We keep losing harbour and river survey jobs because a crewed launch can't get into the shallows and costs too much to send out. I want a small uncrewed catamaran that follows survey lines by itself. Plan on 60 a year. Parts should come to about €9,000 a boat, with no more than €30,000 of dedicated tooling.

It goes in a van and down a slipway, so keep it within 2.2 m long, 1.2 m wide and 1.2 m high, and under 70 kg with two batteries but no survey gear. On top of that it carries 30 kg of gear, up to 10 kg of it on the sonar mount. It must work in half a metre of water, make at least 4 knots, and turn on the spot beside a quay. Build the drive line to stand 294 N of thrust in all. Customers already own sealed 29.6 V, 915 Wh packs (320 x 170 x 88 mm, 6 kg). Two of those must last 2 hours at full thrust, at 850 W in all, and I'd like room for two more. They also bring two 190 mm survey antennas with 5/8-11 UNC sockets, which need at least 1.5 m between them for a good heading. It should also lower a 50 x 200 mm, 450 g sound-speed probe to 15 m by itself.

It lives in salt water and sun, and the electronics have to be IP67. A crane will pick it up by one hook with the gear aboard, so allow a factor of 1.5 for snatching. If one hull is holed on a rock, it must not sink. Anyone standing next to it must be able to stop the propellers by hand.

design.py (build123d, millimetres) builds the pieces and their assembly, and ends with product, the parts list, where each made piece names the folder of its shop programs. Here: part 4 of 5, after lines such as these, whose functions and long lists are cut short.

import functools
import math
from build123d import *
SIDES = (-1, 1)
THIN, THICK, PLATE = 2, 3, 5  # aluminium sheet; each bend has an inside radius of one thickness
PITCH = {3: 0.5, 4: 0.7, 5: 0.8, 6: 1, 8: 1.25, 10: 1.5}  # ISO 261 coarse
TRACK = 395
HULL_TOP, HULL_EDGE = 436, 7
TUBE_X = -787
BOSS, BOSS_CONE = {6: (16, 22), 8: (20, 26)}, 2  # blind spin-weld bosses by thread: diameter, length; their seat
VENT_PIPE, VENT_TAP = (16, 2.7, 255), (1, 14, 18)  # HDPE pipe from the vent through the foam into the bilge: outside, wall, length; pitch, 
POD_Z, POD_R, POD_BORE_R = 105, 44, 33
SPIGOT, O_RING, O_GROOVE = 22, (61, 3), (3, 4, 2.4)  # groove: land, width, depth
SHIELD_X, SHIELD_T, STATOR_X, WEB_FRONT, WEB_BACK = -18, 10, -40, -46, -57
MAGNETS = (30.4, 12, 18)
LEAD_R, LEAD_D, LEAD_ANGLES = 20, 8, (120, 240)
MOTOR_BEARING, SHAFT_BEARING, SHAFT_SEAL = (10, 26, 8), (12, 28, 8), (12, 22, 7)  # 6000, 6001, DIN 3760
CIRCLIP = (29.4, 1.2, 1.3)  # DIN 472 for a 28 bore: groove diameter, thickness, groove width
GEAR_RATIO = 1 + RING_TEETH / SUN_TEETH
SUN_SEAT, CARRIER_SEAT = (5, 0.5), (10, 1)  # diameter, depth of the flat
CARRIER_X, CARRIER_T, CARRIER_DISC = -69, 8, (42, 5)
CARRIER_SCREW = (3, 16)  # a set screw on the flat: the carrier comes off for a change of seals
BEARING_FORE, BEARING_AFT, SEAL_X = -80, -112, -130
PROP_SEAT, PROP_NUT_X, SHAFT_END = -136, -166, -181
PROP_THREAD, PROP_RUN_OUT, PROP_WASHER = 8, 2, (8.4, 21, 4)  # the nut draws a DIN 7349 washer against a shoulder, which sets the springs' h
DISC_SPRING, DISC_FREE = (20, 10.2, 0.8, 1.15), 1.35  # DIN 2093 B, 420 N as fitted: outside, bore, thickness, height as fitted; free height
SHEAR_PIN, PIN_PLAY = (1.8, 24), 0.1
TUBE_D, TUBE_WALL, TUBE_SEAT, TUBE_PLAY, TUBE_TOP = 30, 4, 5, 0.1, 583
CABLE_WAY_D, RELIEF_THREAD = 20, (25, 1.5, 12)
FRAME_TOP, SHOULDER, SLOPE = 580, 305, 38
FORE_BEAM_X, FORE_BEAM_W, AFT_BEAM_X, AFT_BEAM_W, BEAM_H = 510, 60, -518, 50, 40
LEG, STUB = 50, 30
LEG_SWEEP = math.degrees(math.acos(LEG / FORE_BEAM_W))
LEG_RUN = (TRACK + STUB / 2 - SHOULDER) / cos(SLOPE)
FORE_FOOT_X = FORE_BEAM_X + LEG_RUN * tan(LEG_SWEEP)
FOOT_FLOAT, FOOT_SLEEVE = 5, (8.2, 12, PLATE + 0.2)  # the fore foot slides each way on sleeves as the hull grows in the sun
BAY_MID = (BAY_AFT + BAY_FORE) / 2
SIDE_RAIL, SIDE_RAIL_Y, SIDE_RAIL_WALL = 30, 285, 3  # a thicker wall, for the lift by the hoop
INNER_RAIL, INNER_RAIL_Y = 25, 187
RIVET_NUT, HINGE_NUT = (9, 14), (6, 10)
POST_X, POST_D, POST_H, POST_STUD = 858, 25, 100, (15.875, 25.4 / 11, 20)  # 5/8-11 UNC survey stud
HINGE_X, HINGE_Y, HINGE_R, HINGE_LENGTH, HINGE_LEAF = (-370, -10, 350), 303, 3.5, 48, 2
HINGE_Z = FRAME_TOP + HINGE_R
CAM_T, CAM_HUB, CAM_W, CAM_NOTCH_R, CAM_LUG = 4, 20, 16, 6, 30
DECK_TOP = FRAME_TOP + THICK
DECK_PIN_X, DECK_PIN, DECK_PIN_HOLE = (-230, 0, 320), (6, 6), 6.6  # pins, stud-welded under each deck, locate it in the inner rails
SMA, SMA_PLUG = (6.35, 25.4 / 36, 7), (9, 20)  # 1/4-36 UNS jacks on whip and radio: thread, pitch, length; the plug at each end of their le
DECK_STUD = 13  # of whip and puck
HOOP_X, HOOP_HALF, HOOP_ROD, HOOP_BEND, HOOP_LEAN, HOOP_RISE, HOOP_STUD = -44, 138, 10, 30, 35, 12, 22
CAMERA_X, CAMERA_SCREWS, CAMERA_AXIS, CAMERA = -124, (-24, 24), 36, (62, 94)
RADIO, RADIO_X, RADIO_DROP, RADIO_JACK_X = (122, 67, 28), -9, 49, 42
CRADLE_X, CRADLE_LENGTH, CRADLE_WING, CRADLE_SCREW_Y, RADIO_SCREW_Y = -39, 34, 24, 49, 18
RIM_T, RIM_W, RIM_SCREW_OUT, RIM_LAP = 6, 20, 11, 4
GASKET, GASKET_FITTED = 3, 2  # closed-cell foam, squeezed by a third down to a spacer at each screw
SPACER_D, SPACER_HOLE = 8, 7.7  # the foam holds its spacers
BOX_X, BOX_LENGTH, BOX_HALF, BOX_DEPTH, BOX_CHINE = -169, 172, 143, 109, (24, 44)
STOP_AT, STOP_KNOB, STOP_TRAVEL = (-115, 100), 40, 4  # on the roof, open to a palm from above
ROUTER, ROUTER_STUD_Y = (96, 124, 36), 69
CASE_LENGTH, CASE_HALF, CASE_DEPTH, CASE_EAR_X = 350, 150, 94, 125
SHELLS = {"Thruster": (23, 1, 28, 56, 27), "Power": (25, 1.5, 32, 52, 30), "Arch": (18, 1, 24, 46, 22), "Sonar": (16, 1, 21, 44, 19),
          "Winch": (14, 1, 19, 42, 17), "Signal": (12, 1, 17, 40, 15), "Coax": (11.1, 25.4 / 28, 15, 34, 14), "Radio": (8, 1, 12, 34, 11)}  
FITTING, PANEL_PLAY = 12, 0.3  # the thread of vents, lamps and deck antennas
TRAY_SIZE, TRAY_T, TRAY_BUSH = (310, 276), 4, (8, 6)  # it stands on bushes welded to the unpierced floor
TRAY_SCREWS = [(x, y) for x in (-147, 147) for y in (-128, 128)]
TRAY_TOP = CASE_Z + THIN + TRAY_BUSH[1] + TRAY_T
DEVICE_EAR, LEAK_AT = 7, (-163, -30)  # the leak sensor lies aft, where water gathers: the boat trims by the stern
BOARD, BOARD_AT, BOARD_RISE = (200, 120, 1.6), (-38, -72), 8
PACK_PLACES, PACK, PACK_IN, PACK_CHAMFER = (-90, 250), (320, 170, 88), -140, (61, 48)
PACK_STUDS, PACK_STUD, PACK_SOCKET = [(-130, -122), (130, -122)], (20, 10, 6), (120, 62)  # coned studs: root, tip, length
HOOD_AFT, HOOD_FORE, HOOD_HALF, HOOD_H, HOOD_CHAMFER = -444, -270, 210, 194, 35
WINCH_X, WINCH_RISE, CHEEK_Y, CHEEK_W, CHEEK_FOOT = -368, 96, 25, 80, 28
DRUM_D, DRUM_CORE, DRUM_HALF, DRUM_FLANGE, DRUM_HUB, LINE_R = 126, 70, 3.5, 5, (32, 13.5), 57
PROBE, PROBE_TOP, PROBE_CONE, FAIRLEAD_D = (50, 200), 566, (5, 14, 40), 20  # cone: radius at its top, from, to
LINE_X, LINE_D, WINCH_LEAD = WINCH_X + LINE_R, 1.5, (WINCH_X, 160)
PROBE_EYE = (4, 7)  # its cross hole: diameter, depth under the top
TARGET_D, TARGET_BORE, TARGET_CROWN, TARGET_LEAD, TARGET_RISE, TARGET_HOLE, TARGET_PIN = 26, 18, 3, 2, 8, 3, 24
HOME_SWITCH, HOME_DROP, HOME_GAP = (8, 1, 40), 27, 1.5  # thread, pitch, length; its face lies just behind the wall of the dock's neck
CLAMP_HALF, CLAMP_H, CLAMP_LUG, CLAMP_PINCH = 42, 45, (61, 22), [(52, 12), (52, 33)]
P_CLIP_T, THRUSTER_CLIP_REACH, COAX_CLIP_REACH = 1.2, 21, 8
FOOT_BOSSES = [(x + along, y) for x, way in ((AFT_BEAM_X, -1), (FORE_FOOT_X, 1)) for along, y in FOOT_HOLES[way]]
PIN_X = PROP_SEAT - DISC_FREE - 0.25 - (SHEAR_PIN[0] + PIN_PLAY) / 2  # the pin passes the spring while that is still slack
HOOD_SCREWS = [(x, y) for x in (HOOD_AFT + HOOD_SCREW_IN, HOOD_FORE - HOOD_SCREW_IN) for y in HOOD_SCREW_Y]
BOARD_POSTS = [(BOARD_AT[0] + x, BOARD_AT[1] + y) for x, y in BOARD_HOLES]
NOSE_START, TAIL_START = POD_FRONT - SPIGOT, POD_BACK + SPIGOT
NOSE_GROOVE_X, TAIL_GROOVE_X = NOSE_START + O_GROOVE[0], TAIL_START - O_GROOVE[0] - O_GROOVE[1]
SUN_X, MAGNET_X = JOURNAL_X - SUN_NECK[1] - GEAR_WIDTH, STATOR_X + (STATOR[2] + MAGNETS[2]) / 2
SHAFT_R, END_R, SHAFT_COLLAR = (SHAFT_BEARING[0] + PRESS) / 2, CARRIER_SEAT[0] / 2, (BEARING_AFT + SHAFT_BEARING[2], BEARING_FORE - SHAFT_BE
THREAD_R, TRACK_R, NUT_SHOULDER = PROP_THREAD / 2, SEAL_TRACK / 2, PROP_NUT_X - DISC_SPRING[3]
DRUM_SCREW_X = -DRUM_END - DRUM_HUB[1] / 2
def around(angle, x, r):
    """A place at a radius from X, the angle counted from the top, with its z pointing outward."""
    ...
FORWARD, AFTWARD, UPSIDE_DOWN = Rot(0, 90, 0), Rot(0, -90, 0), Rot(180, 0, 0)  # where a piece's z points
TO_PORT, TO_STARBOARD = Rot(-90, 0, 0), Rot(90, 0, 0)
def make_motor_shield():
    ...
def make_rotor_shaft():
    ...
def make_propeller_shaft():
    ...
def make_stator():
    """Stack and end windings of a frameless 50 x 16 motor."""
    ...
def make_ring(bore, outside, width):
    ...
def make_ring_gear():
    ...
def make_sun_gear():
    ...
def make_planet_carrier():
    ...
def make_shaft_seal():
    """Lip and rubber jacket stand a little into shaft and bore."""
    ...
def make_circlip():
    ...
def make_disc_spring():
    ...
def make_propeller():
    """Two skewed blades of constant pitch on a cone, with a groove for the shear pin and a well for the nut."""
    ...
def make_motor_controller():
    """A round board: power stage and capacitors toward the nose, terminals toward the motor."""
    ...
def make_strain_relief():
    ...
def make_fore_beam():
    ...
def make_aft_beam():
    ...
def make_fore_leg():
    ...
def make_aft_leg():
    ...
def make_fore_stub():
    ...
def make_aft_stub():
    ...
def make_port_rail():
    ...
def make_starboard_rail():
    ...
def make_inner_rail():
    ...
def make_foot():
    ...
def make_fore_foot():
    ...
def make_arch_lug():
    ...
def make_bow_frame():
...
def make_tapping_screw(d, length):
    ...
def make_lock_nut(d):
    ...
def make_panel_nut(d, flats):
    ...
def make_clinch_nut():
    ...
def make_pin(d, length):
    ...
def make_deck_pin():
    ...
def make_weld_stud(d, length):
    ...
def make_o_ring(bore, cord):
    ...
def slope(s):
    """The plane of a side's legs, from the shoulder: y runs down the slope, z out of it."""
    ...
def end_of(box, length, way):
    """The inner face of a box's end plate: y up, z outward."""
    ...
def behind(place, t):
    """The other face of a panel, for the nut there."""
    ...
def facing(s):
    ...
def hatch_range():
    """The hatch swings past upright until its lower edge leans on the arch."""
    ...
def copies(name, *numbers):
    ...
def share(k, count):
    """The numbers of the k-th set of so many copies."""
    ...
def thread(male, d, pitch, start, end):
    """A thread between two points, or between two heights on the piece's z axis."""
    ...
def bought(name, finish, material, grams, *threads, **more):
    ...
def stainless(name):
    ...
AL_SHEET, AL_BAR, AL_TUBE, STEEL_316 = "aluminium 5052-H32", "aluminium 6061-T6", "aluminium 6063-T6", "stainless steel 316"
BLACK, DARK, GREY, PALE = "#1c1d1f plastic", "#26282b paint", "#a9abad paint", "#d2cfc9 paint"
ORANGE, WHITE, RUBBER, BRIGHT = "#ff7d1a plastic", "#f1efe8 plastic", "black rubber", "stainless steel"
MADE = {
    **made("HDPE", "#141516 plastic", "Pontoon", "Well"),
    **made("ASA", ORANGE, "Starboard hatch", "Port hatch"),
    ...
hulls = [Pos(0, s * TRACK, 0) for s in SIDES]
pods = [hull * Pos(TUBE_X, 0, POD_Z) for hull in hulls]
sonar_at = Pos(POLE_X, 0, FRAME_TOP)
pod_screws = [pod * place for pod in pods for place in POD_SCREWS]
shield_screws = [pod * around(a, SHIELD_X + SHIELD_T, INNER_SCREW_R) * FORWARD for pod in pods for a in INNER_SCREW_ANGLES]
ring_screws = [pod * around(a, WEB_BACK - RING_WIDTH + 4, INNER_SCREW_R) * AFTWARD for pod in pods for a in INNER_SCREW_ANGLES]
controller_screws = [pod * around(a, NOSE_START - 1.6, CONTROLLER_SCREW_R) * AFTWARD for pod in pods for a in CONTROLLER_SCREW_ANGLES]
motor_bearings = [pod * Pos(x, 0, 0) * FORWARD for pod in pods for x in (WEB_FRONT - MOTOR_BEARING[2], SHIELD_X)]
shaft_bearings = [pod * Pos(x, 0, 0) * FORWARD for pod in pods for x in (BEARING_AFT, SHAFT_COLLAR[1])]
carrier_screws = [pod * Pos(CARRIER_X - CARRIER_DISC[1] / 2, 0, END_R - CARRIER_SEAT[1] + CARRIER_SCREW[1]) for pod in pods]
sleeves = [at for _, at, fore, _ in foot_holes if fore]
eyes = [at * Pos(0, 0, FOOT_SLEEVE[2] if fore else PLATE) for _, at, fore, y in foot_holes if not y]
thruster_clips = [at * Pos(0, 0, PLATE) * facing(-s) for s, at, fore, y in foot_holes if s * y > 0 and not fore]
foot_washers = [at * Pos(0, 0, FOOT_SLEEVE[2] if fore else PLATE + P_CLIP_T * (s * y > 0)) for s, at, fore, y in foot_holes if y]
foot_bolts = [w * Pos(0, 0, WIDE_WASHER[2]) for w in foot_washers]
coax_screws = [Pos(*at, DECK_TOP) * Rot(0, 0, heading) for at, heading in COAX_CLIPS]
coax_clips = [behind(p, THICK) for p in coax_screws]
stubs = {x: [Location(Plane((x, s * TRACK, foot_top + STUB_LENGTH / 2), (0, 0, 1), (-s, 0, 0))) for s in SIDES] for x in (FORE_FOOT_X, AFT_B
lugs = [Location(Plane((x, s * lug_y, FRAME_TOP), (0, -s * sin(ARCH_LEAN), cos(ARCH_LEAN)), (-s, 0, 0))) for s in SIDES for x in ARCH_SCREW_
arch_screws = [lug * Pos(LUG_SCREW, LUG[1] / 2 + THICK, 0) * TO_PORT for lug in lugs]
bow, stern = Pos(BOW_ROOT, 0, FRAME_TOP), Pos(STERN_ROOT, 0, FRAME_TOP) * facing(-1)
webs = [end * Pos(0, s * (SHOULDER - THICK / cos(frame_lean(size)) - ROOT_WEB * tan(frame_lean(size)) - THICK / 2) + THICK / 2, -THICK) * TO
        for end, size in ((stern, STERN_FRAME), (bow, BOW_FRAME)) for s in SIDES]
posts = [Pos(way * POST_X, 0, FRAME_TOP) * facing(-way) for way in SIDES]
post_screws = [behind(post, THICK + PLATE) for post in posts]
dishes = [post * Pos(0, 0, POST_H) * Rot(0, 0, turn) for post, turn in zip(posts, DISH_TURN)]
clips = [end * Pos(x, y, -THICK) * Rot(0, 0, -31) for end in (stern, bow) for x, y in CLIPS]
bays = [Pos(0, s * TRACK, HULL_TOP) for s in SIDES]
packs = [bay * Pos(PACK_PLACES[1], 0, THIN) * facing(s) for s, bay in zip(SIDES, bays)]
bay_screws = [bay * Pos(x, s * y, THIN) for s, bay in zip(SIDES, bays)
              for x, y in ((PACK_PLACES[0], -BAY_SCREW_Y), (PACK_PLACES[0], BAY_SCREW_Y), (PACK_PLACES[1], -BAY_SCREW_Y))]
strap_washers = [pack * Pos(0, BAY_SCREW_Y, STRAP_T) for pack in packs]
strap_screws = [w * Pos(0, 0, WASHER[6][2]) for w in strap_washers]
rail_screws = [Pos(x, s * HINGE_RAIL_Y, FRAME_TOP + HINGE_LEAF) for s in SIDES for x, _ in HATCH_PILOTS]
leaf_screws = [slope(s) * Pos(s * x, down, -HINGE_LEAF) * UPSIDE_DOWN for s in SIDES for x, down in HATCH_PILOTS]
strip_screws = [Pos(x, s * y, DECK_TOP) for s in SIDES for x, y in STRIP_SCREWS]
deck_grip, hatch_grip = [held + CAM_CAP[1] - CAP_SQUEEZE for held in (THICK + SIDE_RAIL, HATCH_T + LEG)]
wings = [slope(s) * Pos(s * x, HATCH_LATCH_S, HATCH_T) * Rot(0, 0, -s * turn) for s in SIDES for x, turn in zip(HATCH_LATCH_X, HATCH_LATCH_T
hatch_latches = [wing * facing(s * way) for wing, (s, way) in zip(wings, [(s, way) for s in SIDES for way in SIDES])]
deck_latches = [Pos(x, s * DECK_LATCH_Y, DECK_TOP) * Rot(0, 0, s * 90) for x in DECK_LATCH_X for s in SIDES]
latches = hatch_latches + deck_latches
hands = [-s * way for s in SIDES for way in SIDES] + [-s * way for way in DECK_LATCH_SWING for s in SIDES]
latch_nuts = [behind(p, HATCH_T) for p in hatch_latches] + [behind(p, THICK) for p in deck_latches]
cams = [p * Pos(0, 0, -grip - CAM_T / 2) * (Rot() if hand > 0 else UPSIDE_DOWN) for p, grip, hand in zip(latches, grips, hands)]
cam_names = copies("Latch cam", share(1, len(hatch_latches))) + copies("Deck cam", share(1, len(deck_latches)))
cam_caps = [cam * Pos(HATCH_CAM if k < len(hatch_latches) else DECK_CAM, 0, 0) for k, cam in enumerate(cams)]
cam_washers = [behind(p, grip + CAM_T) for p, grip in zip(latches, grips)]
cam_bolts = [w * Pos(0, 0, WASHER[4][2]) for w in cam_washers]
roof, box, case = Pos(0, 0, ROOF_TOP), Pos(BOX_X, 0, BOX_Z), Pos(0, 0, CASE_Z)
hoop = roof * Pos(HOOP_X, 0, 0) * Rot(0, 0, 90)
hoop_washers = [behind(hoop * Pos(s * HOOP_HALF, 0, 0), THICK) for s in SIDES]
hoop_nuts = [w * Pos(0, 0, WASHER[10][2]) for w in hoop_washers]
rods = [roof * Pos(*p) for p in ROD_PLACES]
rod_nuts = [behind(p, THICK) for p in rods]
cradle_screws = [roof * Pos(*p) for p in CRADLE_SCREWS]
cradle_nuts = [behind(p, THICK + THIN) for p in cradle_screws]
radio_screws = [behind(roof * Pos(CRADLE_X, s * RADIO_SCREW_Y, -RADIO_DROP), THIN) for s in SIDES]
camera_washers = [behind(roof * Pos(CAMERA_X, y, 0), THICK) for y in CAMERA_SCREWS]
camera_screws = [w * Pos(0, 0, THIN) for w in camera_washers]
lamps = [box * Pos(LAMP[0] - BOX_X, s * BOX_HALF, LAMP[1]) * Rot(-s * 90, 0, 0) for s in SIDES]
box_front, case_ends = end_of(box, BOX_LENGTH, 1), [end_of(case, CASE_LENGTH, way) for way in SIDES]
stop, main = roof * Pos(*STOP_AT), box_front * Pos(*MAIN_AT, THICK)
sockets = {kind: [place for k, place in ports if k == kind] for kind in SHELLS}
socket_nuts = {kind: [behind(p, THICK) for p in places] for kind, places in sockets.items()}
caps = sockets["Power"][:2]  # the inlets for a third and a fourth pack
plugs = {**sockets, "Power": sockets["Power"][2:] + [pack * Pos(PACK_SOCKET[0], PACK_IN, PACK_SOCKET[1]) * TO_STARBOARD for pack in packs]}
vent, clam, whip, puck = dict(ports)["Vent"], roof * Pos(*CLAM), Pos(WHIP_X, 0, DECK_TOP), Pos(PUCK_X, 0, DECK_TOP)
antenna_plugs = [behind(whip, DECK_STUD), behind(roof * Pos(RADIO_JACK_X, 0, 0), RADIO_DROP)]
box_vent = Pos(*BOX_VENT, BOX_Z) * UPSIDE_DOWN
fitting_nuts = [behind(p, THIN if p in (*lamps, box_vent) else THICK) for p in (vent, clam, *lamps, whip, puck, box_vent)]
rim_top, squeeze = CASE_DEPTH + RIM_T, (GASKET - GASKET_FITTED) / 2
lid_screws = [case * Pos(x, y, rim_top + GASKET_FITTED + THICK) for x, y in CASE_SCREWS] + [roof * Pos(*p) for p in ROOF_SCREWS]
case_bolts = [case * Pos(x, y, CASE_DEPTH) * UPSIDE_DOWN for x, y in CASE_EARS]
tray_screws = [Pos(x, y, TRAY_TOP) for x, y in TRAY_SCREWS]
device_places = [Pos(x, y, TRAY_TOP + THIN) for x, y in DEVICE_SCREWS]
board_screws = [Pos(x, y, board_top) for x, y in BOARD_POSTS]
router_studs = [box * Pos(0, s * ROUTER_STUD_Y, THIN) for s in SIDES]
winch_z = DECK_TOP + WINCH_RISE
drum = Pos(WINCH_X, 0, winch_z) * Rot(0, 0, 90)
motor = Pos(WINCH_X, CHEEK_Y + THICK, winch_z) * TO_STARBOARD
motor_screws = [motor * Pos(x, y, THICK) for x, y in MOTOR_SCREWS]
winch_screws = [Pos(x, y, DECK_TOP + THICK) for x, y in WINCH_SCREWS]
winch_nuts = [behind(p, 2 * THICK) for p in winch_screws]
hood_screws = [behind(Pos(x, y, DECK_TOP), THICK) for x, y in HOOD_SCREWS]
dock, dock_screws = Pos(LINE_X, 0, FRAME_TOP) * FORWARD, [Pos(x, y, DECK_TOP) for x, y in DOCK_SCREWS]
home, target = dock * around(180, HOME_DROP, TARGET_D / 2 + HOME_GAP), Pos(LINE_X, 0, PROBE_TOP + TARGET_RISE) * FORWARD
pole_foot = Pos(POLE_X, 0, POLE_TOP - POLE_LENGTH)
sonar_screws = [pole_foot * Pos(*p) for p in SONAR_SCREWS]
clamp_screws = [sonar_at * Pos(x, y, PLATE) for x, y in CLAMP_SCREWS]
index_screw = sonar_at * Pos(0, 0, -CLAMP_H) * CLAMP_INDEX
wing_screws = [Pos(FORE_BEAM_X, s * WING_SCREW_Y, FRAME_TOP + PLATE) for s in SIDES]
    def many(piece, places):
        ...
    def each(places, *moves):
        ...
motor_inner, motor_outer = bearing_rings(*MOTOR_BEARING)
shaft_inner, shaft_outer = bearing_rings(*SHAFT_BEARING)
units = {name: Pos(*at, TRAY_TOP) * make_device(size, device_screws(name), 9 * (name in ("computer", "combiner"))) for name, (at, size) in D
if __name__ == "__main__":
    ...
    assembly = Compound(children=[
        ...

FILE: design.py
        *many(make_o_ring(*O_RING), each(pods, *[Pos(x + O_GROOVE[1] / 2, 0, 0) * FORWARD for x in (TAIL_GROOVE_X, NOSE_GROOVE_X)])),  # O-ring
        *many(make_countersunk_screw(3, 16), pod_screws),  # Pod screw
        *many(make_stator(), each(pods, Pos(STATOR_X, 0, 0))),  # Motor stator
        *many(make_ring(MAGNETS[1], MAGNETS[0], MAGNETS[2]), each(pods, Pos(MAGNET_X, 0, 0) * AFTWARD)),  # Motor rotor
        *many(make_rotor_shaft(), pods),  # Rotor shaft
        *many(motor_inner, motor_bearings),  # Motor bearing inner
        *many(motor_outer, motor_bearings),  # Motor bearing outer
        *many(make_motor_shield(), each(pods, Pos(SHIELD_X, 0, 0))),  # Motor shield
        *many(make_grommet(LEAD_D, LEAD_D - 2.5, SHIELD_T, (1, 1)), each(pods, *[around(a, SHIELD_X + SHIELD_T, LEAD_R) * FORWARD for a in LEAD_ANGLES])),  # Lead grommet
        *many(make_cap_screw(3, 16), shield_screws),  # Shield screw
        *many(make_sun_gear(), each(pods, Pos(SUN_X, 0, 0))),  # Sun gear
        *many(make_ring_gear(), each(pods, Pos(WEB_BACK, 0, 0))),  # Ring gear
        *many(make_planet_carrier(), each(pods, Pos(CARRIER_X, 0, 0))),  # Planet carrier
        *many(make_set_screw(*CARRIER_SCREW), carrier_screws),  # Carrier set screw
        *many(make_cap_screw(3, 20), ring_screws),  # Ring screw
        *many(make_propeller_shaft(), pods),  # Propeller shaft
        *many(shaft_inner, shaft_bearings),  # Shaft bearing inner
        *many(shaft_outer, shaft_bearings),  # Shaft bearing outer
        *many(make_circlip(), each(pods, Pos(BEARING_FORE + CIRCLIP[2] - CIRCLIP[1], 0, 0) * FORWARD)),  # Circlip
        *many(make_shaft_seal(), each(pods, Pos(SEAL_X, 0, 0), Pos(SEAL_X + SHAFT_SEAL[2], 0, 0))),  # Shaft seal
        *many(make_disc_spring(), each(pods, Pos(PROP_SEAT, 0, 0) * AFTWARD, Pos(NUT_SHOULDER, 0, 0) * FORWARD)),  # Disc spring
        *many(make_pin(*SHEAR_PIN), each(pods, Pos(PIN_X, 0, -SHEAR_PIN[1] / 2))),  # Shear pin
        *many(make_propeller(), pods),  # Propeller
        *many(make_ring(*PROP_WASHER), each(pods, Pos(NUT_SHOULDER, 0, 0) * AFTWARD)),  # Propeller washer
        *many(make_lock_nut(PROP_THREAD), each(pods, Pos(NUT_SHOULDER - PROP_WASHER[2], 0, 0) * AFTWARD)),  # Propeller nut
        *many(make_motor_controller(), each(pods, Pos(NOSE_START, 0, 0))),  # Motor controller
        *many(make_button_screw(3, 8), controller_screws),  # Controller screw
        *many(make_strain_relief(), each(hulls, Pos(TUBE_X, 0, TUBE_TOP))),  # Strain relief
        Pos(FORE_BEAM_X, 0, FRAME_TOP - BEAM_H / 2) * Rot(0, 0, 90) * make_fore_beam(),  # Fore beam-1
        Pos(AFT_BEAM_X, 0, FRAME_TOP - BEAM_H / 2) * Rot(0, 0, 90) * make_aft_beam(),  # Aft beam-1
        *many(make_fore_leg(), [slope(s) * Pos(s * (FORE_BEAM_X + FORE_FOOT_X) / 2, LEG_RUN / 2, -LEG / 2) * Rot(0, 0, 90 - s * LEG_SWEEP)
                                * Rot(90 - s * 90, 0, 0) for s in SIDES]),  # Fore leg
        *many(make_aft_leg(), [slope(s) * Pos(s * AFT_BEAM_X, LEG_RUN / 2, -LEG / 2) * Rot(0, 0, 90) for s in SIDES]),  # Aft leg
        *many(make_fore_stub(), stubs[FORE_FOOT_X]),  # Fore stub
        *many(make_aft_stub(), stubs[AFT_BEAM_X]),  # Aft stub
        *many(make_foot(), each(hulls, Pos(AFT_BEAM_X, 0, HULL_TOP))),  # Foot
        *many(make_fore_foot(), each(hulls, Pos(FORE_FOOT_X, 0, HULL_TOP))),  # Fore foot
        Pos(BAY_MID, -SIDE_RAIL_Y, FRAME_TOP - SIDE_RAIL / 2) * make_starboard_rail(),  # Starboard rail-1
        Pos(BAY_MID, SIDE_RAIL_Y, FRAME_TOP - SIDE_RAIL / 2) * make_port_rail(),  # Port rail-1
        *many(make_inner_rail(), [Pos(BAY_MID, s * INNER_RAIL_Y, FRAME_TOP - INNER_RAIL / 2) for s in SIDES]),  # Inner rail
        *many(make_arch_lug(), lugs),  # Arch lug
        bow * make_bow_frame(),  # Bow frame-1
        stern * make_stern_frame(),  # Stern frame-1
        *many(make_root_web(), webs),  # Root web
        *many(make_ring(6, *RIVET_NUT), [Pos(x, y, FRAME_TOP - INNER_RAIL) for x, y in CASE_EARS] + [behind(p, PLATE) for p in wing_screws]),  # Rivet nut
        *many(make_ring(*FOOT_SLEEVE), sleeves),  # Foot sleeve
        *many(make_eye_bolt(), eyes),  # Lifting eye
        *many(make_p_clip(9, 8, THRUSTER_CLIP_REACH), thruster_clips),  # Thruster cable clamp
        *many(make_ring(*WIDE_WASHER), foot_washers),  # Foot washer
        *many(make_cap_screw(8, 25), foot_bolts),  # Foot bolt
        *many(make_post_pad(), [behind(post, THICK) for post in posts]),  # Post pad
        *many(make_antenna_post(), each(posts, AFTWARD)),  # Antenna post
        *many(make_button_screw(8, 25), post_screws),  # Post screw
        *many(make_gnss_antenna(), dishes),  # GNSS antenna
        *many(make_gnss_bumper(), dishes),  # GNSS bumper
        *many(make_cable_clip(), clips),  # Cable clip
        *many(make_battery_tray(), [bay * Pos(BAY_MIDDLE, 0, 0) * facing(s) for s, bay in zip(SIDES, bays)]),  # Battery tray
        *many(make_button_screw(6, 16), bay_screws),  # Bay screw
        *many(make_battery(), packs),  # Battery
        *many(make_strap(), packs),  # Battery strap
        *many(make_ring(*WASHER[6]), strap_washers),  # Strap washer
        *many(make_button_screw(6, 20), strap_screws),  # Strap screw
        slope(-1) * make_starboard_hatch(),  # Starboard hatch-1
        slope(1) * make_port_hatch(),  # Port hatch-1
        *many(make_rail_leaf(), [Pos(x, s * HINGE_Y, HINGE_Z) * facing(s) for s in SIDES for x in HINGE_X]),  # Hinge rail leaf
        *many(make_hatch_leaf(), [slope(s) * Pos(s * x, HINGE_S, HINGE_N) for s in SIDES for x in HINGE_X]),  # Hinge hatch leaf
        *many(make_ring(4, *HINGE_NUT), [behind(p, HINGE_LEAF) for p in rail_screws]),  # Hinge nut
        *many(make_button_screw(4, 10), rail_screws),  # Rail screw
        *many(make_tapping_screw(3.5, 9.5), leaf_screws),  # Leaf screw
        *many(make_latch_body(hatch_grip), hatch_latches),  # Hatch latch body
        *many(make_hatch_handle(hatch_grip), wings),  # Hatch latch handle
        *many(make_latch_body(deck_grip), deck_latches),  # Deck latch body
        *many(make_deck_handle(deck_grip), deck_latches),  # Deck latch handle
        *many(make_panel_nut(16, 20), latch_nuts),  # Latch nut
        *many(make_latch_cam(), cams[:len(hatch_latches)]),  # Latch cam
        *many(make_deck_cam(), cams[len(hatch_latches):]),  # Deck cam
        *many(make_cam_cap(), cam_caps),  # Cam cap
        *many(make_ring(*WASHER[4]), cam_washers),  # Cam washer
        *many(make_hex_bolt(4, 12), cam_bolts),  # Cam bolt
        Pos(0, 0, FRAME_TOP) * make_aft_deck(),  # Aft deck-1
        Pos(0, 0, FRAME_TOP) * make_middle_deck(),  # Middle deck-1
        Pos(0, 0, FRAME_TOP) * make_fore_deck(),  # Fore deck-1
        *many(make_deck_pin(), [Pos(x, s * INNER_RAIL_Y, FRAME_TOP) * UPSIDE_DOWN for x in DECK_PIN_X for s in SIDES]),  # Deck pin
        Pos(0, 0, FRAME_TOP) * make_starboard_strip(),  # Starboard strip-1
        Pos(0, 0, FRAME_TOP) * make_port_strip(),  # Port strip-1
        Pos(0, 0, FRAME_TOP) * make_edge_trim(),  # Edge trim-1
        *many(make_tapping_screw(3.5, 9.5), strip_screws),  # Strip screw
        Pos(LINE_X, 0, DECK_TOP) * make_grommet(FAIRLEAD_D, 2 * LINE_D),  # Fairlead-1
        Pos(*WINCH_LEAD, DECK_TOP) * make_grommet(FAIRLEAD_D, 13, rim=(2, 2)),  # Small grommet-1
        *many(make_p_clip(4, 4, COAX_CLIP_REACH), coax_clips),  # Coax clamp
        *many(make_button_screw(4, 12), coax_screws),  # Coax clamp screw
        *many(make_lock_nut(4), each(coax_clips, Pos(0, 0, P_CLIP_T))),  # Coax clamp nut
        whip * make_whip(),  # Whip antenna-1
        puck * make_puck(),  # Puck antenna-1
        roof * make_arch(),  # Arch-1
        *many(make_button_screw(5, 10), arch_screws),  # Arch screw
        hoop * make_hoop(),  # Hoop-1
        hoop * TO_STARBOARD * make_hoop_web(),  # Hoop web-1
        *many(make_hoop_collar(), [hoop * Pos(s * HOOP_HALF, 0, 0) for s in SIDES]),  # Hoop collar
        *many(make_ring(*WASHER[10]), hoop_washers),  # Hoop washer
        *many(make_lock_nut(10), hoop_nuts),  # Hoop nut
        *many(make_rod_base(), rods),  # Rod antenna base
        *many(make_rod_antenna(), rods),  # Rod antenna
        *many(make_panel_nut(16, 19), rod_nuts),  # Antenna nut
        roof * Pos(CAMERA_X, 0, 0) * make_camera(),  # Camera-1
        *many(make_ring(*WASHER[4][:2], THIN), camera_washers),  # Camera washer
        *many(make_button_screw(4, 10), camera_screws),  # Camera screw
        clam * make_fitting(9, 8),  # Camera lead entry-1
        roof * Pos(CRADLE_X, 0, -THICK - CRADLE_DEPTH) * make_radio_cradle(),  # Radio cradle-1
        *many(make_button_screw(4, 12), cradle_screws),  # Cradle screw
        *many(make_lock_nut(4), cradle_nuts),  # Cradle nut
        roof * Pos(RADIO_X, 0, -RADIO_DROP) * make_radio(),  # Correction radio-1
        *many(make_cap_screw(4, 8), radio_screws),  # Radio screw
        *many(make_antenna_plug(), antenna_plugs),  # Antenna plug
        box * make_box_tub(),  # Box tub-1
        box_front * make_box_front(),  # Box front-1
        end_of(box, BOX_LENGTH, -1) * make_box_back(),  # Box back-1
        box * Pos(0, 0, BOX_DEPTH) * make_box_rim(),  # Box rim-1
        box * Pos(0, 0, BOX_DEPTH + RIM_T - squeeze) * make_box_gasket(),  # Box gasket-1
        *many(make_weld_stud(4, 10), router_studs),  # Router stud
        box * Pos(0, 0, THIN) * make_device(ROUTER, [(0, s * ROUTER_STUD_Y) for s in SIDES]),  # Router-1
        *many(make_lock_nut(4), each(router_studs, Pos(0, 0, THIN))),  # Router nut
        *many(make_lamp(), lamps),  # Navigation lamp
        lamps[0] * make_lamp_lens(),  # Green lens-1

        lamps[1] * make_lamp_lens(),  # Red lens-1
        stop * make_stop_body(),  # Stop switch-1
        stop * make_stop_knob(),  # Stop button-1
        main * make_main_body(),  # Main switch-1
        main * make_main_knob(),  # Main knob-1
        *many(make_panel_nut(22, 27), [behind(p, THICK) for p in (stop, main)]),  # Switch nut
        case * make_case_tub(),  # Case tub-1
        case_ends[0] * make_case_end(),  # Case end-1
        case_ends[1] * make_case_front(),  # Case front-1
        case * Pos(0, 0, CASE_DEPTH) * make_case_rim(),  # Case rim-1
        case * Pos(0, 0, rim_top - squeeze) * make_case_gasket(),  # Case gasket-1
        case * Pos(0, 0, rim_top + GASKET_FITTED) * make_case_lid(),  # Case lid-1
        *many(make_ring(WASHER[4][0], SPACER_D, GASKET_FITTED), [behind(p, THICK) for p in lid_screws]),  # Gasket spacer
        *many(make_button_screw(4, 10), lid_screws),  # Lid screw
        *many(make_cap_screw(6, 16), case_bolts),  # Case bolt
        *many(make_ring(4, *TRAY_BUSH), [case * Pos(*p, THIN) for p in TRAY_SCREWS]),  # Tray bush
        Pos(0, 0, TRAY_TOP - TRAY_T) * make_board_tray(),  # Board tray-1
        *many(make_button_screw(4, 8), tray_screws),  # Tray screw
        *many(make_ring(3, 4.2, TRAY_T + BOARD_RISE), [Pos(x, y, TRAY_TOP - TRAY_T) for x, y in BOARD_POSTS]),  # Board standoff
        Pos(*BOARD_AT, TRAY_TOP + BOARD_RISE) * make_power_board(),  # Power board-1
        *many(make_button_screw(3, 6), board_screws),  # Board screw
        units["computer"],  # Computer-1
        units["receiver"],  # GNSS receiver-1
        units["switch"],  # Ethernet switch-1
        units["combiner"],  # Pack combiner-1
        *many(make_cap_screw(4, 6), device_places),  # Unit screw
        case * Pos(*LEAK_AT, THIN) * make_leak_sensor(),  # Leak sensor-1
        *many(make_socket("Thruster"), sockets["Thruster"]),  # Thruster socket
        *many(make_socket_nut("Thruster"), socket_nuts["Thruster"]),  # Thruster socket nut
        *many(make_plug("Thruster"), plugs["Thruster"]),  # Thruster plug
        *many(make_socket("Power"), sockets["Power"]),  # Power socket
        *many(make_socket_nut("Power"), socket_nuts["Power"]),  # Power socket nut
        *many(make_plug("Power"), plugs["Power"]),  # Power plug
        *many(make_socket("Arch"), sockets["Arch"]),  # Arch socket
        *many(make_socket_nut("Arch"), socket_nuts["Arch"]),  # Arch socket nut
        *many(make_plug("Arch"), plugs["Arch"]),  # Arch plug
        *many(make_socket("Sonar"), sockets["Sonar"]),  # Sonar socket
        *many(make_socket_nut("Sonar"), socket_nuts["Sonar"]),  # Sonar socket nut
        *many(make_plug("Sonar"), plugs["Sonar"]),  # Sonar plug
        *many(make_socket("Winch"), sockets["Winch"]),  # Winch socket
        *many(make_socket_nut("Winch"), socket_nuts["Winch"]),  # Winch socket nut
        *many(make_plug("Winch"), plugs["Winch"]),  # Winch plug
        *many(make_socket("Signal"), sockets["Signal"]),  # Signal socket
        *many(make_socket_nut("Signal"), socket_nuts["Signal"]),  # Signal socket nut
        *many(make_plug("Signal"), plugs["Signal"]),  # Signal plug
        *many(make_socket("Coax"), sockets["Coax"]),  # Coax socket
        *many(make_socket_nut("Coax"), socket_nuts["Coax"]),  # Coax socket nut
        *many(make_plug("Coax"), plugs["Coax"]),  # Coax plug
        *many(make_socket("Radio"), sockets["Radio"]),  # Radio socket
        *many(make_socket_nut("Radio"), socket_nuts["Radio"]),  # Radio socket nut
        *many(make_plug("Radio"), plugs["Radio"]),  # Radio plug
        *many(make_plug("Power", cap=True), caps),  # Sealing cap
        *many(make_fitting(8.5, 9), [vent, box_vent]),  # Vent
        *many(make_panel_nut(FITTING, 17), fitting_nuts),  # Fitting nut
        Pos(HOOD_AFT, 0, DECK_TOP) * make_hood(),  # Hood-1
        *many(make_hood_wall(), [Pos(x, 0, DECK_TOP) * facing(way) for x, way in zip((HOOD_AFT, HOOD_FORE), SIDES)]),  # Hood wall
        *many(make_clinch_nut(), [Pos(x, y, DECK_TOP + THIN) for x, y in HOOD_SCREWS]),  # Hood nut
        *many(make_button_screw(5, 8), hood_screws),  # Hood screw
        *many(make_winch_cheek(), [Pos(WINCH_X, s * CHEEK_Y, DECK_TOP) * facing(s) for s in SIDES]),  # Winch cheek
        *many(make_button_screw(5, 16), winch_screws),  # Winch screw
        *many(make_lock_nut(5), winch_nuts),  # Winch nut
        motor * make_winch_motor(),  # Winch motor-1
        drum * make_winch_shaft(),  # Winch motor shaft-1
        *many(make_button_screw(4, 10), motor_screws),  # Winch motor screw
        Pos(WINCH_X, -CHEEK_Y, winch_z) * TO_STARBOARD * make_winch_bush(),  # Winch bush-1
        drum * make_winch_drum(),  # Winch drum-1
        drum * Pos(DRUM_SCREW_X, 0, DRUM_HUB[0] / 2) * make_set_screw(5, 12),  # Drum set screw-1
        drum * Pos(-DRUM_HALF, 0, 0) * FORWARD * make_ring(DRUM_CORE, 2 * LINE_R - LINE_D, 2 * DRUM_HALF),  # Winch line-1
        Pos(LINE_X, 0, PROBE_TOP) * make_probe(),  # Probe-1
        target * make_probe_target(),  # Probe target-1
        target * TARGET_CROSS * Pos(0, 0, -(TARGET_D + TARGET_PIN) / 2) * make_pin(PROBE_EYE[0], TARGET_PIN),  # Target pin-1
        dock * make_probe_dock(),  # Probe dock-1
        *many(make_button_screw(4, 12), dock_screws),  # Dock screw
        home * make_pin(HOME_SWITCH[0], HOME_SWITCH[2]),  # Home switch-1
        dock * DOCK_SWITCH * make_panel_nut(HOME_SWITCH[0], 13),  # Home switch nut-1
        sonar_at * make_sonar_plate(),  # Sonar plate-1
        sonar_at * Pos(0, 0, -CLAMP_H) * make_sonar_clamp(),  # Sonar clamp-1
        *many(make_button_screw(6, 20), clamp_screws),  # Clamp screw
        *many(make_wing_screw(), wing_screws),  # Wing screw
        pole_foot * make_sonar_pole(),  # Sonar pole-1
        pole_foot * Pos(0, 0, -PLATE) * make_pole_flange(),  # Pole flange-1
        pole_foot * Pos(0, 0, -PLATE) * make_sonar(),  # Sonar-1
        *many(make_cap_screw(6, 16), sonar_screws),  # Sonar screw
        index_screw * make_cap_screw(6, 16),  # Index screw-1
    ])

    UP, DOWN, FORE, AFT, PORT, STARBOARD = (0, 0, 1), (0, 0, -1), (1, 0, 0), (-1, 0, 0), (0, 1, 0), (0, -1, 0)
    HANDS = {1: "starboard", 2: "port"}
    MOTOR = "frameless brushless motor 50 x 16, 29.6 V 400 W input, 0.445 N m rated at 7200 rpm, 0.55 peak, 8400 rpm at most, with Hall sensors"
    GEARS = "planetary reducer kit 7:1, module 0.7, 4 N m rated and 10 N m in a shock"
    HINGE = "butt hinge 48 mm with 1.5 mm end play, glass-filled nylon"
    WINCH = "geared servo motor 52 mm, 20 to 60 V 30 W, 60 rpm 3 N m, IP67, with driver, encoder, brake, home input and 60 mm shaft"
    HATCH_LATCH, DECK_LATCH = "quarter-turn latch M16 with wing and detent, grip 62", "quarter-turn latch M16 with T-handle and detent, grip 35"
    SIDE_LIGHT = "LED navigation lamp 12 V 1 W, green or red, with its gasket, IP67"
    GNSS, ROD, STOP = "GNSS survey antenna 190 mm, 5 V", "Wi-Fi and LTE rod antenna, N bulkhead with O-ring", "emergency stop button 22 mm, 40 mm head, latching, IP67, 24 V 3 A"
    MAIN = "selector switch 22 mm, on and off with detents, IP67, 60 V 1 A"
    POLES = {"Thruster": "2 poles 25 A and 3 for data", "Power": "2 poles 50 A for 6 mm2", "Arch": "6 poles 5 A", "Sonar": "8 poles 2 A", "Winch": "4 poles 5 A",
             "Signal": "8 poles, X-coded for Ethernet", "Coax": "50 ohm", "Radio": "6 poles 1.5 A"}

    def upright(d, places, start, end):
        return [thread(False, d, PITCH[d], (*p, start), (*p, end)) for p in places]

    pieces = {
        **MADE,
        "Foot boss": bought("blind spin-weld boss M8, stainless thread in HDPE", BLACK, "HDPE", 18, thread(False, 8, PITCH[8], 0, 4 - BOSS[8][1])),
        "Deck boss": bought("blind spin-weld boss M6, stainless thread in HDPE", BLACK, "HDPE", 10, thread(False, 6, PITCH[6], 0, 4 - BOSS[6][1])),
        "Drain plug": bought("expanding drain plug 16 mm", RUBBER, "rubber EPDM", 8),
        "Hull vent": bought("screw-in membrane vent M12 x 1 with O-ring, IP68", BLACK, "PA6", 3, thread(True, FITTING, VENT_TAP[0], 0, -12)),
        "Hull foam": bought("two-part polyurethane pouring resin for buoyancy, sets rigid with closed cells at 32 kg/m3", WHITE, "polyurethane resin", 1980),
        "Anode": bought("zinc disc anode 32 x 9, MIL-A-18001", "zinc steel", "zinc", 34),
        "Shear pin": bought("shear pin 1.8 x 24, half hard", "brass", "brass C260", 0.5),
        "O-ring": {"bought": "ORING 61x3", "material": "rubber NBR"},
        "Motor stator": bought(MOTOR, "copper", "electrical steel M270-35A", 170),
        "Motor rotor": bought(MOTOR, "blackened steel", "steel C45", 79),
        **{f"Motor bearing {ring}": {"bought": "BEARING 6000"} for ring in ("inner", "outer")},
        **{f"Shaft bearing {ring}": {"bought": "BEARING 6001"} for ring in ("inner", "outer")},
        "Sun gear": bought(GEARS, "steel", "case-hardening steel 16MnCr5", 3),
        "Ring gear": bought(GEARS, "steel", "case-hardening steel 16MnCr5", 175),
        "Planet carrier": bought(GEARS, "steel", "case-hardening steel 16MnCr5", 125,
                                 thread(False, CARRIER_SCREW[0], PITCH[3], *[(-CARRIER_DISC[1] / 2, 0, z) for z in (CARRIER_DISC[0] / 2, END_R - CARRIER_SEAT[1])])),
        "Circlip": bought("circlip DIN 472 28 x 1.2", "blackened steel", "spring steel", 2, flexible=True),
        "Shaft seal": bought("radial shaft seal DIN 3760 12 x 22 x 7, stainless spring", RUBBER, "rubber NBR", 4),
        "Disc spring": bought(f"disc spring DIN 2093 20 x 10.2 x 0.8, free height {DISC_FREE}", BRIGHT, "stainless spring steel 301", 1.5),
        "Propeller washer": bought("thick washer DIN 7349 8.4 x 21 x 4", BRIGHT, STEEL_316, 9),
        "Propeller": bought("two-blade propeller 203 x 203, right-handed", BLACK, "PBT-GF30", 140),
        "Motor controller": bought("brushless motor controller 60 V 25 A, RS-485 with its own address, with heat and stall cut-outs and a leak probe", "#1f6b3a plastic", "FR4", 45),
        "Strain relief": bought("cable gland M25 x 1.5 with bend protection, IP68", BLACK, "PA6", 20, thread(True, *RELIEF_THREAD[:2], 0, -10)),
        "Rivet nut": bought("blind rivet nut M6, reduced head", BRIGHT, STEEL_316, 4, thread(False, 6, PITCH[6], 0, RIVET_NUT[1])),
        "Hinge nut": bought("blind rivet nut M4, reduced head", BRIGHT, STEEL_316, 1, thread(False, 4, PITCH[4], 0, HINGE_NUT[1])),
        "Lifting eye": bought("eye bolt M8 x 20", BRIGHT, STEEL_316, 60, thread(True, 8, PITCH[8], 0, -20)),
        "Foot sleeve": bought("spacer 8.2 x 12 x 5.2", BRIGHT, STEEL_316, 2.5),
        "Foot washer": bought("wide washer ISO 7093 M8", BRIGHT, STEEL_316, 6),
        "GNSS antenna": bought(GNSS, WHITE, "ASA", 430, thread(False, *POST_STUD[:2], 0, POST_STUD[2] + 3)),
        "GNSS bumper": bought(GNSS, "#4a4b48 rubber", "TPE", 25),
        "Cable clip": bought("self-adhesive cable saddle 20 x 20", BLACK, "PA6", 2),
        "Battery": bought("sealed lithium-ion battery pack 29.6 V 915 Wh with two handles, protection circuit, thermistor and 40 A fuse", "#3b3d40 plastic", "PC-ABS V0", 6000,
                          thread(True, *SHELLS["Power"][:2], *[(PACK_SOCKET[0], PACK_IN - y, PACK_SOCKET[1]) for y in (3, 13)])),
        "Battery strap": bought("webbing strap 38 mm with buckle and eyelet", "black fabric", "fabric", 45, flexible=True),
        "Hinge rail leaf": bought(HINGE, BLACK, "PA6-GF30", 6),
        "Hinge hatch leaf": bought(HINGE, BLACK, "PA6-GF30", 4),
        "Hatch latch body": bought(HATCH_LATCH, BLACK, "PA6-GF30", 12, thread(True, 16, 1.5, 0, -25)),
        "Hatch latch handle": bought(HATCH_LATCH, BLACK, "PA6-GF30", 35, thread(False, 4, PITCH[4], 0.2 - CAM_T - hatch_grip, 10 - hatch_grip)),
        "Deck latch body": bought(DECK_LATCH, BLACK, "PA6-GF30", 8, thread(True, 16, 1.5, 0, -25)),
        "Deck latch handle": bought(DECK_LATCH, BLACK, "PA6-GF30", 28, thread(False, 4, PITCH[4], 0.2 - CAM_T - deck_grip, 10 - deck_grip)),
        "Latch nut": bought("panel nut M16 x 1.5, nylon", BLACK, "PA6-GF30", 1, thread(False, 16, 1.5, 0, 4)),
        "Cam cap": bought("push-on cap for 16 x 4 flat, 40 Shore A", RUBBER, "rubber EPDM", 2),
        "Deck pin": bought("weld pin ISO 13918 UT 6 x 6, chamfered", "aluminium", AL_SHEET, 0.5),
        "Edge trim": bought("self-adhesive edge trim for 3 mm sheet", RUBBER, "rubber EPDM", 1),
        "Lead grommet": bought("rubber grommet 8 x 5.5 for a 10 mm wall", RUBBER, "rubber NBR", 0.5),
        "Thruster cable clamp": bought("P-clip 9 mm, M8", BLACK, STEEL_316, 8),
        "Coax clamp": bought("P-clip 4 mm, M4", BLACK, "PA6", 0.5),
        "Fairlead": bought("snap-in line guide 20 x 3", BLACK, "TPU", 3),
        "Small grommet": bought("rubber grommet 20 x 13", RUBBER, "rubber EPDM", 3),
        "Whip antenna": bought("UHF whip antenna 460 mm, M12 base with SMA jack", BLACK, "stainless steel 304", 60, thread(True, FITTING, 1, 0, -DECK_STUD),
                               thread(True, *SMA[:2], -DECK_STUD, -DECK_STUD - SMA[2])),
        "Antenna plug": bought("knurled SMA cable plug, 50 ohm, IP67", BRIGHT, STEEL_316, 4, thread(False, *SMA[:2], 2, SMA[2])),
        "Puck antenna": bought("cellular puck antenna 98 mm, M12 stud", "#2c2d2e plastic", "ASA", 180, thread(True, FITTING, 1, 0, -DECK_STUD)),
        "Rod antenna base": bought(ROD, BRIGHT, STEEL_316, 40, thread(True, 16, 1, 0, -16)),
        "Rod antenna": bought(ROD, WHITE, "ASA", 45),
        "Antenna nut": bought("N bulkhead nut 16 mm", BRIGHT, STEEL_316, 3, thread(False, 16, 1, 0, 4)),
        "Camera": bought("IP67 network camera 12 V 4 W with foot", "#202224 paint", "aluminium A380", 380, *upright(4, [(0, y) for y in CAMERA_SCREWS], 0, 5.5)),
        "Camera lead entry": bought("right-angle bulkhead connector M12, IP68", BLACK, "PA6", 10, thread(True, FITTING, 1, 0, -12)),
        "Correction radio": bought("UHF radio modem 12 V 7 W with SMA jack, IP67", "#45464b paint", "aluminium A380", 300,
                                   thread(True, *SMA[:2], *[(RADIO_JACK_X - RADIO_X, 0, z) for z in (0, -SMA[2])]),
                                   *upright(4, [(CRADLE_X - RADIO_X, s * RADIO_SCREW_Y) for s in SIDES], 0, 8)),
        "Router": bought("Wi-Fi and LTE router 12 V 8 W with switched outputs", "#3a5a8c paint", AL_BAR, 300),
        "Navigation lamp": bought(SIDE_LIGHT, BLACK, "PC", 45, thread(True, FITTING, 1, 0, -12)),
        "Green lens": bought(SIDE_LIGHT, "#0f2a1c plastic", "PC", 8),
        "Red lens": bought(SIDE_LIGHT, "#8c1216 plastic", "PC", 8),
        "Stop switch": bought(STOP, "#d9b310 plastic", "PA6 V0", 30, thread(True, 22, 1.5, 0, -14)),
        "Stop button": bought(STOP, "#c0281e plastic", "PA6", 8),
        "Main switch": bought(MAIN, BLACK, "PA6 V0", 30, thread(True, 22, 1.5, 0, -14)),
        "Main knob": bought(MAIN, BLACK, "PA6", 6),
        "Switch nut": bought("panel nut M22 x 1.5", BLACK, "PA6-GF30", 2, thread(False, 22, 1.5, 0, 4)),
        "Router stud": bought("weld stud ISO 13918 M4 x 10", "aluminium", AL_SHEET, 0.4, thread(True, 4, PITCH[4], 1, 10)),
        "Tray bush": bought("weld bush M4, 8 x 6", "aluminium", AL_SHEET, 0.6, thread(False, 4, PITCH[4], 0, TRAY_BUSH[1])),
        "Gasket spacer": bought("spacer 4.3 x 8 x 2", BRIGHT, STEEL_316, 0.6),
        "Camera washer": bought("sealing washer 4.3 x 9 x 2, stainless with bonded EPDM", BRIGHT, STEEL_316, 0.5),
        "Computer": bought("fanless computer 12 V 12 W", "#26282b paint", AL_BAR, 650),
        "GNSS receiver": bought("two-antenna GNSS receiver with inertial unit 12 V 3 W", "#a32420 paint", AL_BAR, 200),
        "Ethernet switch": bought("five-port Ethernet switch 12 V 2 W", "#3a5a8c paint", AL_BAR, 150),
        "Pack combiner": bought("four-input ideal-diode combiner and solid-state main switch 60 V 60 A, with soft start and a 40 A fuse at its outlet", "#26282b paint", AL_BAR, 220),
        "Leak sensor": bought("leak sensor probe 5 V, self-adhesive", "#1f6b3a plastic", "FR4", 3),
        "Sealing cap": bought("sealing cap M25, IP68", BLACK, "PA6-GF30", 8, thread(False, *SHELLS["Power"][:2], 4, 13)),
        "Vent": bought("membrane vent M12, IP68", BLACK, "PA6", 3, thread(True, FITTING, 1, 0, -12)),
        "Fitting nut": bought("panel nut M12 x 1, 17 across", BRIGHT, STEEL_316, 4, thread(False, FITTING, 1, 0, 4)),
        "Winch motor": bought(WINCH, "#26282b paint", "steel C45", 720, *upright(4, MOTOR_SCREWS, 0, -10)),
        "Winch motor shaft": bought(WINCH, BRIGHT, STEEL_316, 52),
        "Winch bush": bought("flanged plain bush 10 x 20 x 7, acetal", WHITE, "acetal (POM)", 4),
        "Winch line": bought("braided line 1.5 mm x 22 m", "#d8c21f fabric", "fabric", 30, flexible=True),
        "Probe": bought("self-logging sound-speed probe, 50 x 200, with stainless eye", "#2a4f9c plastic", "acetal (POM)", 450),
        "Home switch": bought("inductive proximity switch M8 x 1, range 6 mm, 5 to 30 V, IP68", BRIGHT, STEEL_316, 12, thread(True, *HOME_SWITCH[:2], 0, HOME_SWITCH[2])),
        "Home switch nut": bought("lock nut M8 x 1, 13 across", BRIGHT, STEEL_316, 3, thread(False, *HOME_SWITCH[:2], 0, 4)),
        "Target pin": bought("coiled spring pin ISO 8750 4 x 24", BRIGHT, "stainless spring steel 301", 1.5),
        "Sonar": bought("dual-frequency echo sounder 12 V 5 W, Ethernet, IP68, with stainless thread inserts", BLACK, "PVC", 1100, *upright(6, SONAR_SCREWS, 0, -14)),
        "Wing screw": bought("T-handle screw M6 x 18, stainless stud", BLACK, "PA6-GF30", 20, thread(True, 6, PITCH[6], 0, -18)),
        # Screws without a lock nut are set with thread-locker, or have a nylon patch where they enter plastic
        **{name: stainless(size) for name, size in {
            "Collar screw": "ISO7380 M6x30", "Pinch bolt": "ISO4762 M6x35", "Pinch nut": "ISO7040 M6", "Pod screw": "ISO10642 M3x16",
            "Shield screw": "ISO4762 M3x16", "Ring screw": "ISO4762 M3x20", "Propeller nut": "ISO7040 M8",
            "Controller screw": "ISO7380 M3x8", "Foot bolt": "ISO4762 M8x25", "Post screw": "ISO7380 M8x25", "Bay screw": "ISO7380 M6x16",
            "Strap washer": "ISO7089 M6", "Strap screw": "ISO7380 M6x20", "Rail screw": "ISO7380 M4x10", "Leaf screw": "TAPPING 3.5x9.5",
            "Cam washer": "ISO7089 M4", "Cam bolt": "ISO4017 M4x12", "Arch screw": "ISO7380 M5x10", "Hoop washer": "ISO7089 M10",
            "Hoop nut": "ISO7040 M10", "Camera screw": "ISO7380 M4x10", "Cradle screw": "ISO7380 M4x12", "Cradle nut": "ISO10511 M4",
            "Radio screw": "ISO4762 M4x8", "Router nut": "ISO10511 M4", "Lid screw": "ISO7380 M4x10",
            "Case bolt": "ISO4762 M6x16", "Tray screw": "ISO7380 M4x8", "Board standoff": "STANDOFF M3x12",
            "Board screw": "ISO7380 M3x6", "Unit screw": "ISO4762 M4x6", "Hood nut": "CLINCH M5", "Hood screw": "ISO7380 M5x8",
            "Winch screw": "ISO7380 M5x16", "Winch nut": "ISO7040 M5", "Winch motor screw": "ISO7380 M4x10", "Drum set screw": "ISO4026 M5x12",
            "Coax clamp screw": "ISO7380 M4x12", "Coax clamp nut": "ISO10511 M4", "Clamp screw": "ISO7380 M6x20", "Sonar screw": "ISO4762 M6x16",
            "Index screw": "ISO4762 M6x16", "Collar washer": "ISO7089 M6", "Pinch washer": "ISO7089 M6", "Collar set screw": "ISO4026 M5x16",
            "Anode screw": "ISO4762 M5x20", "Anode nut": "ISO7040 M5", "Carrier set screw": "ISO4026 M3x16", "Strip screw": "TAPPING 3.5x9.5",
            "Dock screw": "ISO7380 M4x12"}.items()},
    }
    for kind, (size, pitch, *_) in SHELLS.items():
        shell = ("TNC" if kind == "Coax" else f"M{size}") + f", {POLES[kind]}, IP68"
        look = (BLACK, "PA6-GF30 V0") if size > FITTING else (BRIGHT, STEEL_316)
        pieces[f"{kind} socket"] = bought(f"keyed bulkhead socket {shell}", *look, round(1.1 * size), thread(True, size, pitch, 0, -15), thread(True, size, pitch, 3, 13))
        pieces[f"{kind} socket nut"] = bought(f"panel nut for a socket {shell}", *look, 2, thread(False, size, pitch, 0, 4))
        pieces[f"{kind} plug"] = bought(f"keyed cable plug {shell}", *look, round(1.5 * size), thread(False, size, pitch, 4, 13))

    rails, hatches = {1: "Starboard rail-1", 2: "Port rail-1"}, {1: "Starboard hatch-1", 2: "Port hatch-1"}
    case_plates, end_frames = {1: "Case end-1", 2: "Case front-1"}, {1: "Stern frame-1", 2: "Bow frame-1"}
    decks = ("Aft deck-1", "Middle deck-1", "Fore deck-1")
    latch_units = [(f"Hatch latch body-{k}", f"Hatch latch handle-{k}") for k in range(1, 5)] + [(f"Deck latch body-{k}", f"Deck latch handle-{k}") for k in range(1, 13)]
    latch_names = [f"{hand} {end} latch" for hand in HANDS.values() for end in ("aft", "fore")] + [f"deck latch {k}" for k in range(1, 13)]
    bodies, joins, joints, stops, couples, drives = {"frame": []}, [], [], [], [], []

    for (k, hand), s in zip(HANDS.items(), SIDES):
        pair, axis = share(k, 2), {"at": [TUBE_X, s * TRACK, POD_Z], "axis": list(FORE)}
        bodies[f"{hand} propeller"] = ([f"{n}-{k}" for n in ("Propeller shaft", "Planet carrier", "Carrier set screw", "Shear pin", "Propeller", "Propeller washer", "Propeller nut")]
                                       + copies("Shaft bearing inner", pair) + copies("Disc spring", pair))
        bodies[f"{hand} rotor"] = [f"{n}-{k}" for n in ("Rotor shaft", "Motor rotor", "Sun gear")] + copies("Motor bearing inner", pair)
        bodies[f"{hand} hatch"] = ([hatches[k]] + copies("Hinge hatch leaf", share(k, 3)) + copies("Leaf screw", share(k, 6))
                                   + copies("Hatch latch body", pair) + copies("Latch nut", pair))
        joints += [{"name": f"{hand} propeller", "type": "hinge", "on": "frame", "moves": f"{hand} propeller", **axis},
                   {"name": f"{hand} rotor", "type": "hinge", "on": "frame", "moves": f"{hand} rotor", **axis},
                   {"name": f"{hand} hatch", "type": "hinge", "on": "frame", "moves": f"{hand} hatch", "at": [0, s * HINGE_Y, HINGE_Z], "axis": [s, 0, 0],
                    "range": [0, hatch_range()], "after": {latch_names[n - 1]: 90 for n in pair}, "holds_by": "hand"}]  # open, it leans on the arch
        stops.append({"joint": f"{hand} hatch", "at": hatch_range(), "between": [hatches[k], "Arch-1"]})
        couples.append({"follows": f"{hand} rotor", "drive": f"{hand} propeller", "ratio": GEAR_RATIO, "between": [f"Sun gear-{k}", f"Planet carrier-{k}"], "unit": True})
        drives.append({"joint": f"{hand} propeller", "by": [f"Motor stator-{k}", f"Motor rotor-{k}"], "rated": 2.95, "peak": 3.65, "speed": 1200 * 6, "brake": False})
        joins += [[n, f"Pontoon-{k}", "weld"]  # hot gas and spin welds
                  for n in [f"Well-{k}", f"Vent pipe-{k}"] + copies("Foot boss", share(k, len(FOOT_BOSSES))) + copies("Deck boss", share(k, 8))]
        joins += [[f"{a}-{k}", f"{b}-{k}", how] for a, b, how in (
            ("Drain plug", "Pontoon", "press"), ("Thruster tube", "Pod housing", "weld"), ("Fin", "Pod housing", "weld"),
            ("Thruster collar", "Thruster tube", "clamp"), ("Motor stator", "Pod housing", "glue"), ("Motor rotor", "Rotor shaft", "glue"),
            ("Sun gear", "Rotor shaft", "glue"), ("Circlip", "Pod tail", "snap"),
            ("Battery strap", "Battery tray", "tie"), ("Fore leg", "Fore stub", "weld"), ("Aft leg", "Aft stub", "weld"))]
        joins += [[f"{a}-{n}", f"{b}-{k}", "press"] for n in pair for a, b in (
            ("Motor bearing inner", "Rotor shaft"), ("Shaft bearing inner", "Propeller shaft"), ("Shaft seal", "Pod tail"))]
        joins += [[f"Lead grommet-{n}", f"Motor shield-{k}", "snap"] for n in pair]
        joins += [[a, b, "weld"] for a, b in (  # TIG
            (f"Fore leg-{k}", "Fore beam-1"), (f"Aft leg-{k}", "Aft beam-1"), (f"Aft stub-{k}", f"Foot-{k}"), (f"Fore stub-{k}", f"Fore foot-{k}"),
            (rails[k], "Fore beam-1"), (rails[k], "Aft beam-1"), (f"Inner rail-{k}", "Fore beam-1"), (f"Inner rail-{k}", "Aft beam-1"),
            (f"Arch lug-{pair[0]}", rails[k]), (f"Arch lug-{pair[1]}", rails[k]), (f"Hoop collar-{k}", "Hoop-1"), (f"Hood wall-{k}", "Hood-1"),
            (case_plates[k], "Case tub-1"), (case_plates[k], "Case rim-1"), (f"Fore leg-{k}", "Bow frame-1"), (f"Aft leg-{k}", "Stern frame-1"),
            (f"Post pad-{k}", end_frames[k]))]
        joins += [[f"Root web-{n}", other, "weld"] for n in pair for other in (end_frames[k], ("Aft beam-1", "Fore beam-1")[k - 1])]
        joins += [[f"Rivet nut-{n}", f"Inner rail-{k}", "crimp"] for n in pair] + [[f"Rivet nut-{k + 4}", "Fore beam-1", "crimp"]]
        joins += [[n, rails[k], "crimp"] for n in copies("Hinge nut", share(k, 6))]
        joins += [[f"Hood nut-{n}", f"Hood wall-{k}", "press"] for n in pair] + [[f"Router stud-{k}", "Box tub-1", "weld"]]
        joins += [[f"Cable clip-{n}", end_frames[k], "glue"] for n in pair]
        joins += [[("Green lens-1", "Red lens-1")[k - 1], f"Navigation lamp-{k}", "glue"], [f"Rod antenna-{k}", f"Rod antenna base-{k}", "glue"]]  # as sold
    joins += [[a, b, "weld"] for a, b in (
        ("Bow frame-1", "Fore beam-1"), ("Stern frame-1", "Aft beam-1"), ("Hoop web-1", "Hoop-1"), ("Case rim-1", "Case tub-1"), ("Box rim-1", "Box tub-1"),
        ("Box front-1", "Box tub-1"), ("Box back-1", "Box tub-1"), ("Box front-1", "Box rim-1"), ("Box back-1", "Box rim-1"), ("Pole flange-1", "Sonar pole-1"))]
    joins += [[n, "Case tub-1", "weld"] for n in copies("Tray bush", share(1, 4))] + [[n, "Board tray-1", "press"] for n in copies("Board standoff", share(1, 6))]
    joins += [["Sonar clamp-1", "Sonar pole-1", "clamp"], ["Winch bush-1", "Winch cheek-1", "press"], ["Winch line-1", "Winch drum-1", "linked"],
              ["Leak sensor-1", "Case tub-1", "glue"], ["Edge trim-1", "Middle deck-1", "glue"], ["Small grommet-1", "Aft deck-1", "snap"],
              ["Fairlead-1", "Aft deck-1", "snap"], ["Target pin-1", "Probe target-1", "press"], ["Target pin-1", "Probe-1", "press"]]
    joins += [[n, deck, "weld"] for k, deck in enumerate(decks, 1) for n in copies("Deck pin", share(k, 2))]
    joins += [[f"Cam cap-{k}", cam, "glue"] for k, cam in enumerate(cam_names, 1)]

    for k, (name, (body, handle), place, hand) in enumerate(zip(latch_names, latch_units, latches, hands), 1):
        bodies[name] = [handle, cam_names[k - 1], f"Cam cap-{k}", f"Cam washer-{k}", f"Cam bolt-{k}"]
        joints.append({"name": name, "type": "hinge", "on": f"{HANDS[(k + 1) // 2]} hatch" if k <= len(hatch_latches) else "frame", "moves": name,
                       "at": list(place.position), "axis": [hand * v for v in Plane(place).z_dir], "range": [0, 90], "holds_by": [body, handle]})
    bodies.update({"drum": ["Winch drum-1", "Winch motor shaft-1", "Drum set screw-1", "Winch line-1"], "probe": ["Probe-1", "Probe target-1", "Target pin-1"],
                   "stop button": ["Stop button-1"], "main switch": ["Main knob-1"]})
    joints += [{"name": "winch", "type": "hinge", "on": "frame", "moves": "drum", "at": [WINCH_X, 0, winch_z], "axis": list(PORT)},
               {"name": "probe", "type": "cord", "on": "frame", "moves": "probe", "at": [LINE_X, 0, FRAME_TOP], "axis": list(DOWN), "range": [0, 20000]},  # eight turns stay on
               {"name": "stop button", "type": "slide", "on": "frame", "moves": "stop button", "at": list(stop.position), "axis": list(DOWN),
                "range": [0, STOP_TRAVEL], "holds_by": ["Stop switch-1", "Stop button-1"]},
               {"name": "main switch", "type": "hinge", "on": "frame", "moves": "main switch", "at": list(main.position), "axis": list(FORE),
                "range": [0, 90], "holds_by": ["Main switch-1", "Main knob-1"]}]
    stops.append({"joint": "probe", "at": 0, "between": ["Probe-1", "Probe dock-1"]})
    couples.append({"follows": "probe", "drive": "winch", "ratio": math.radians(LINE_R), "drum": "Winch drum-1"})
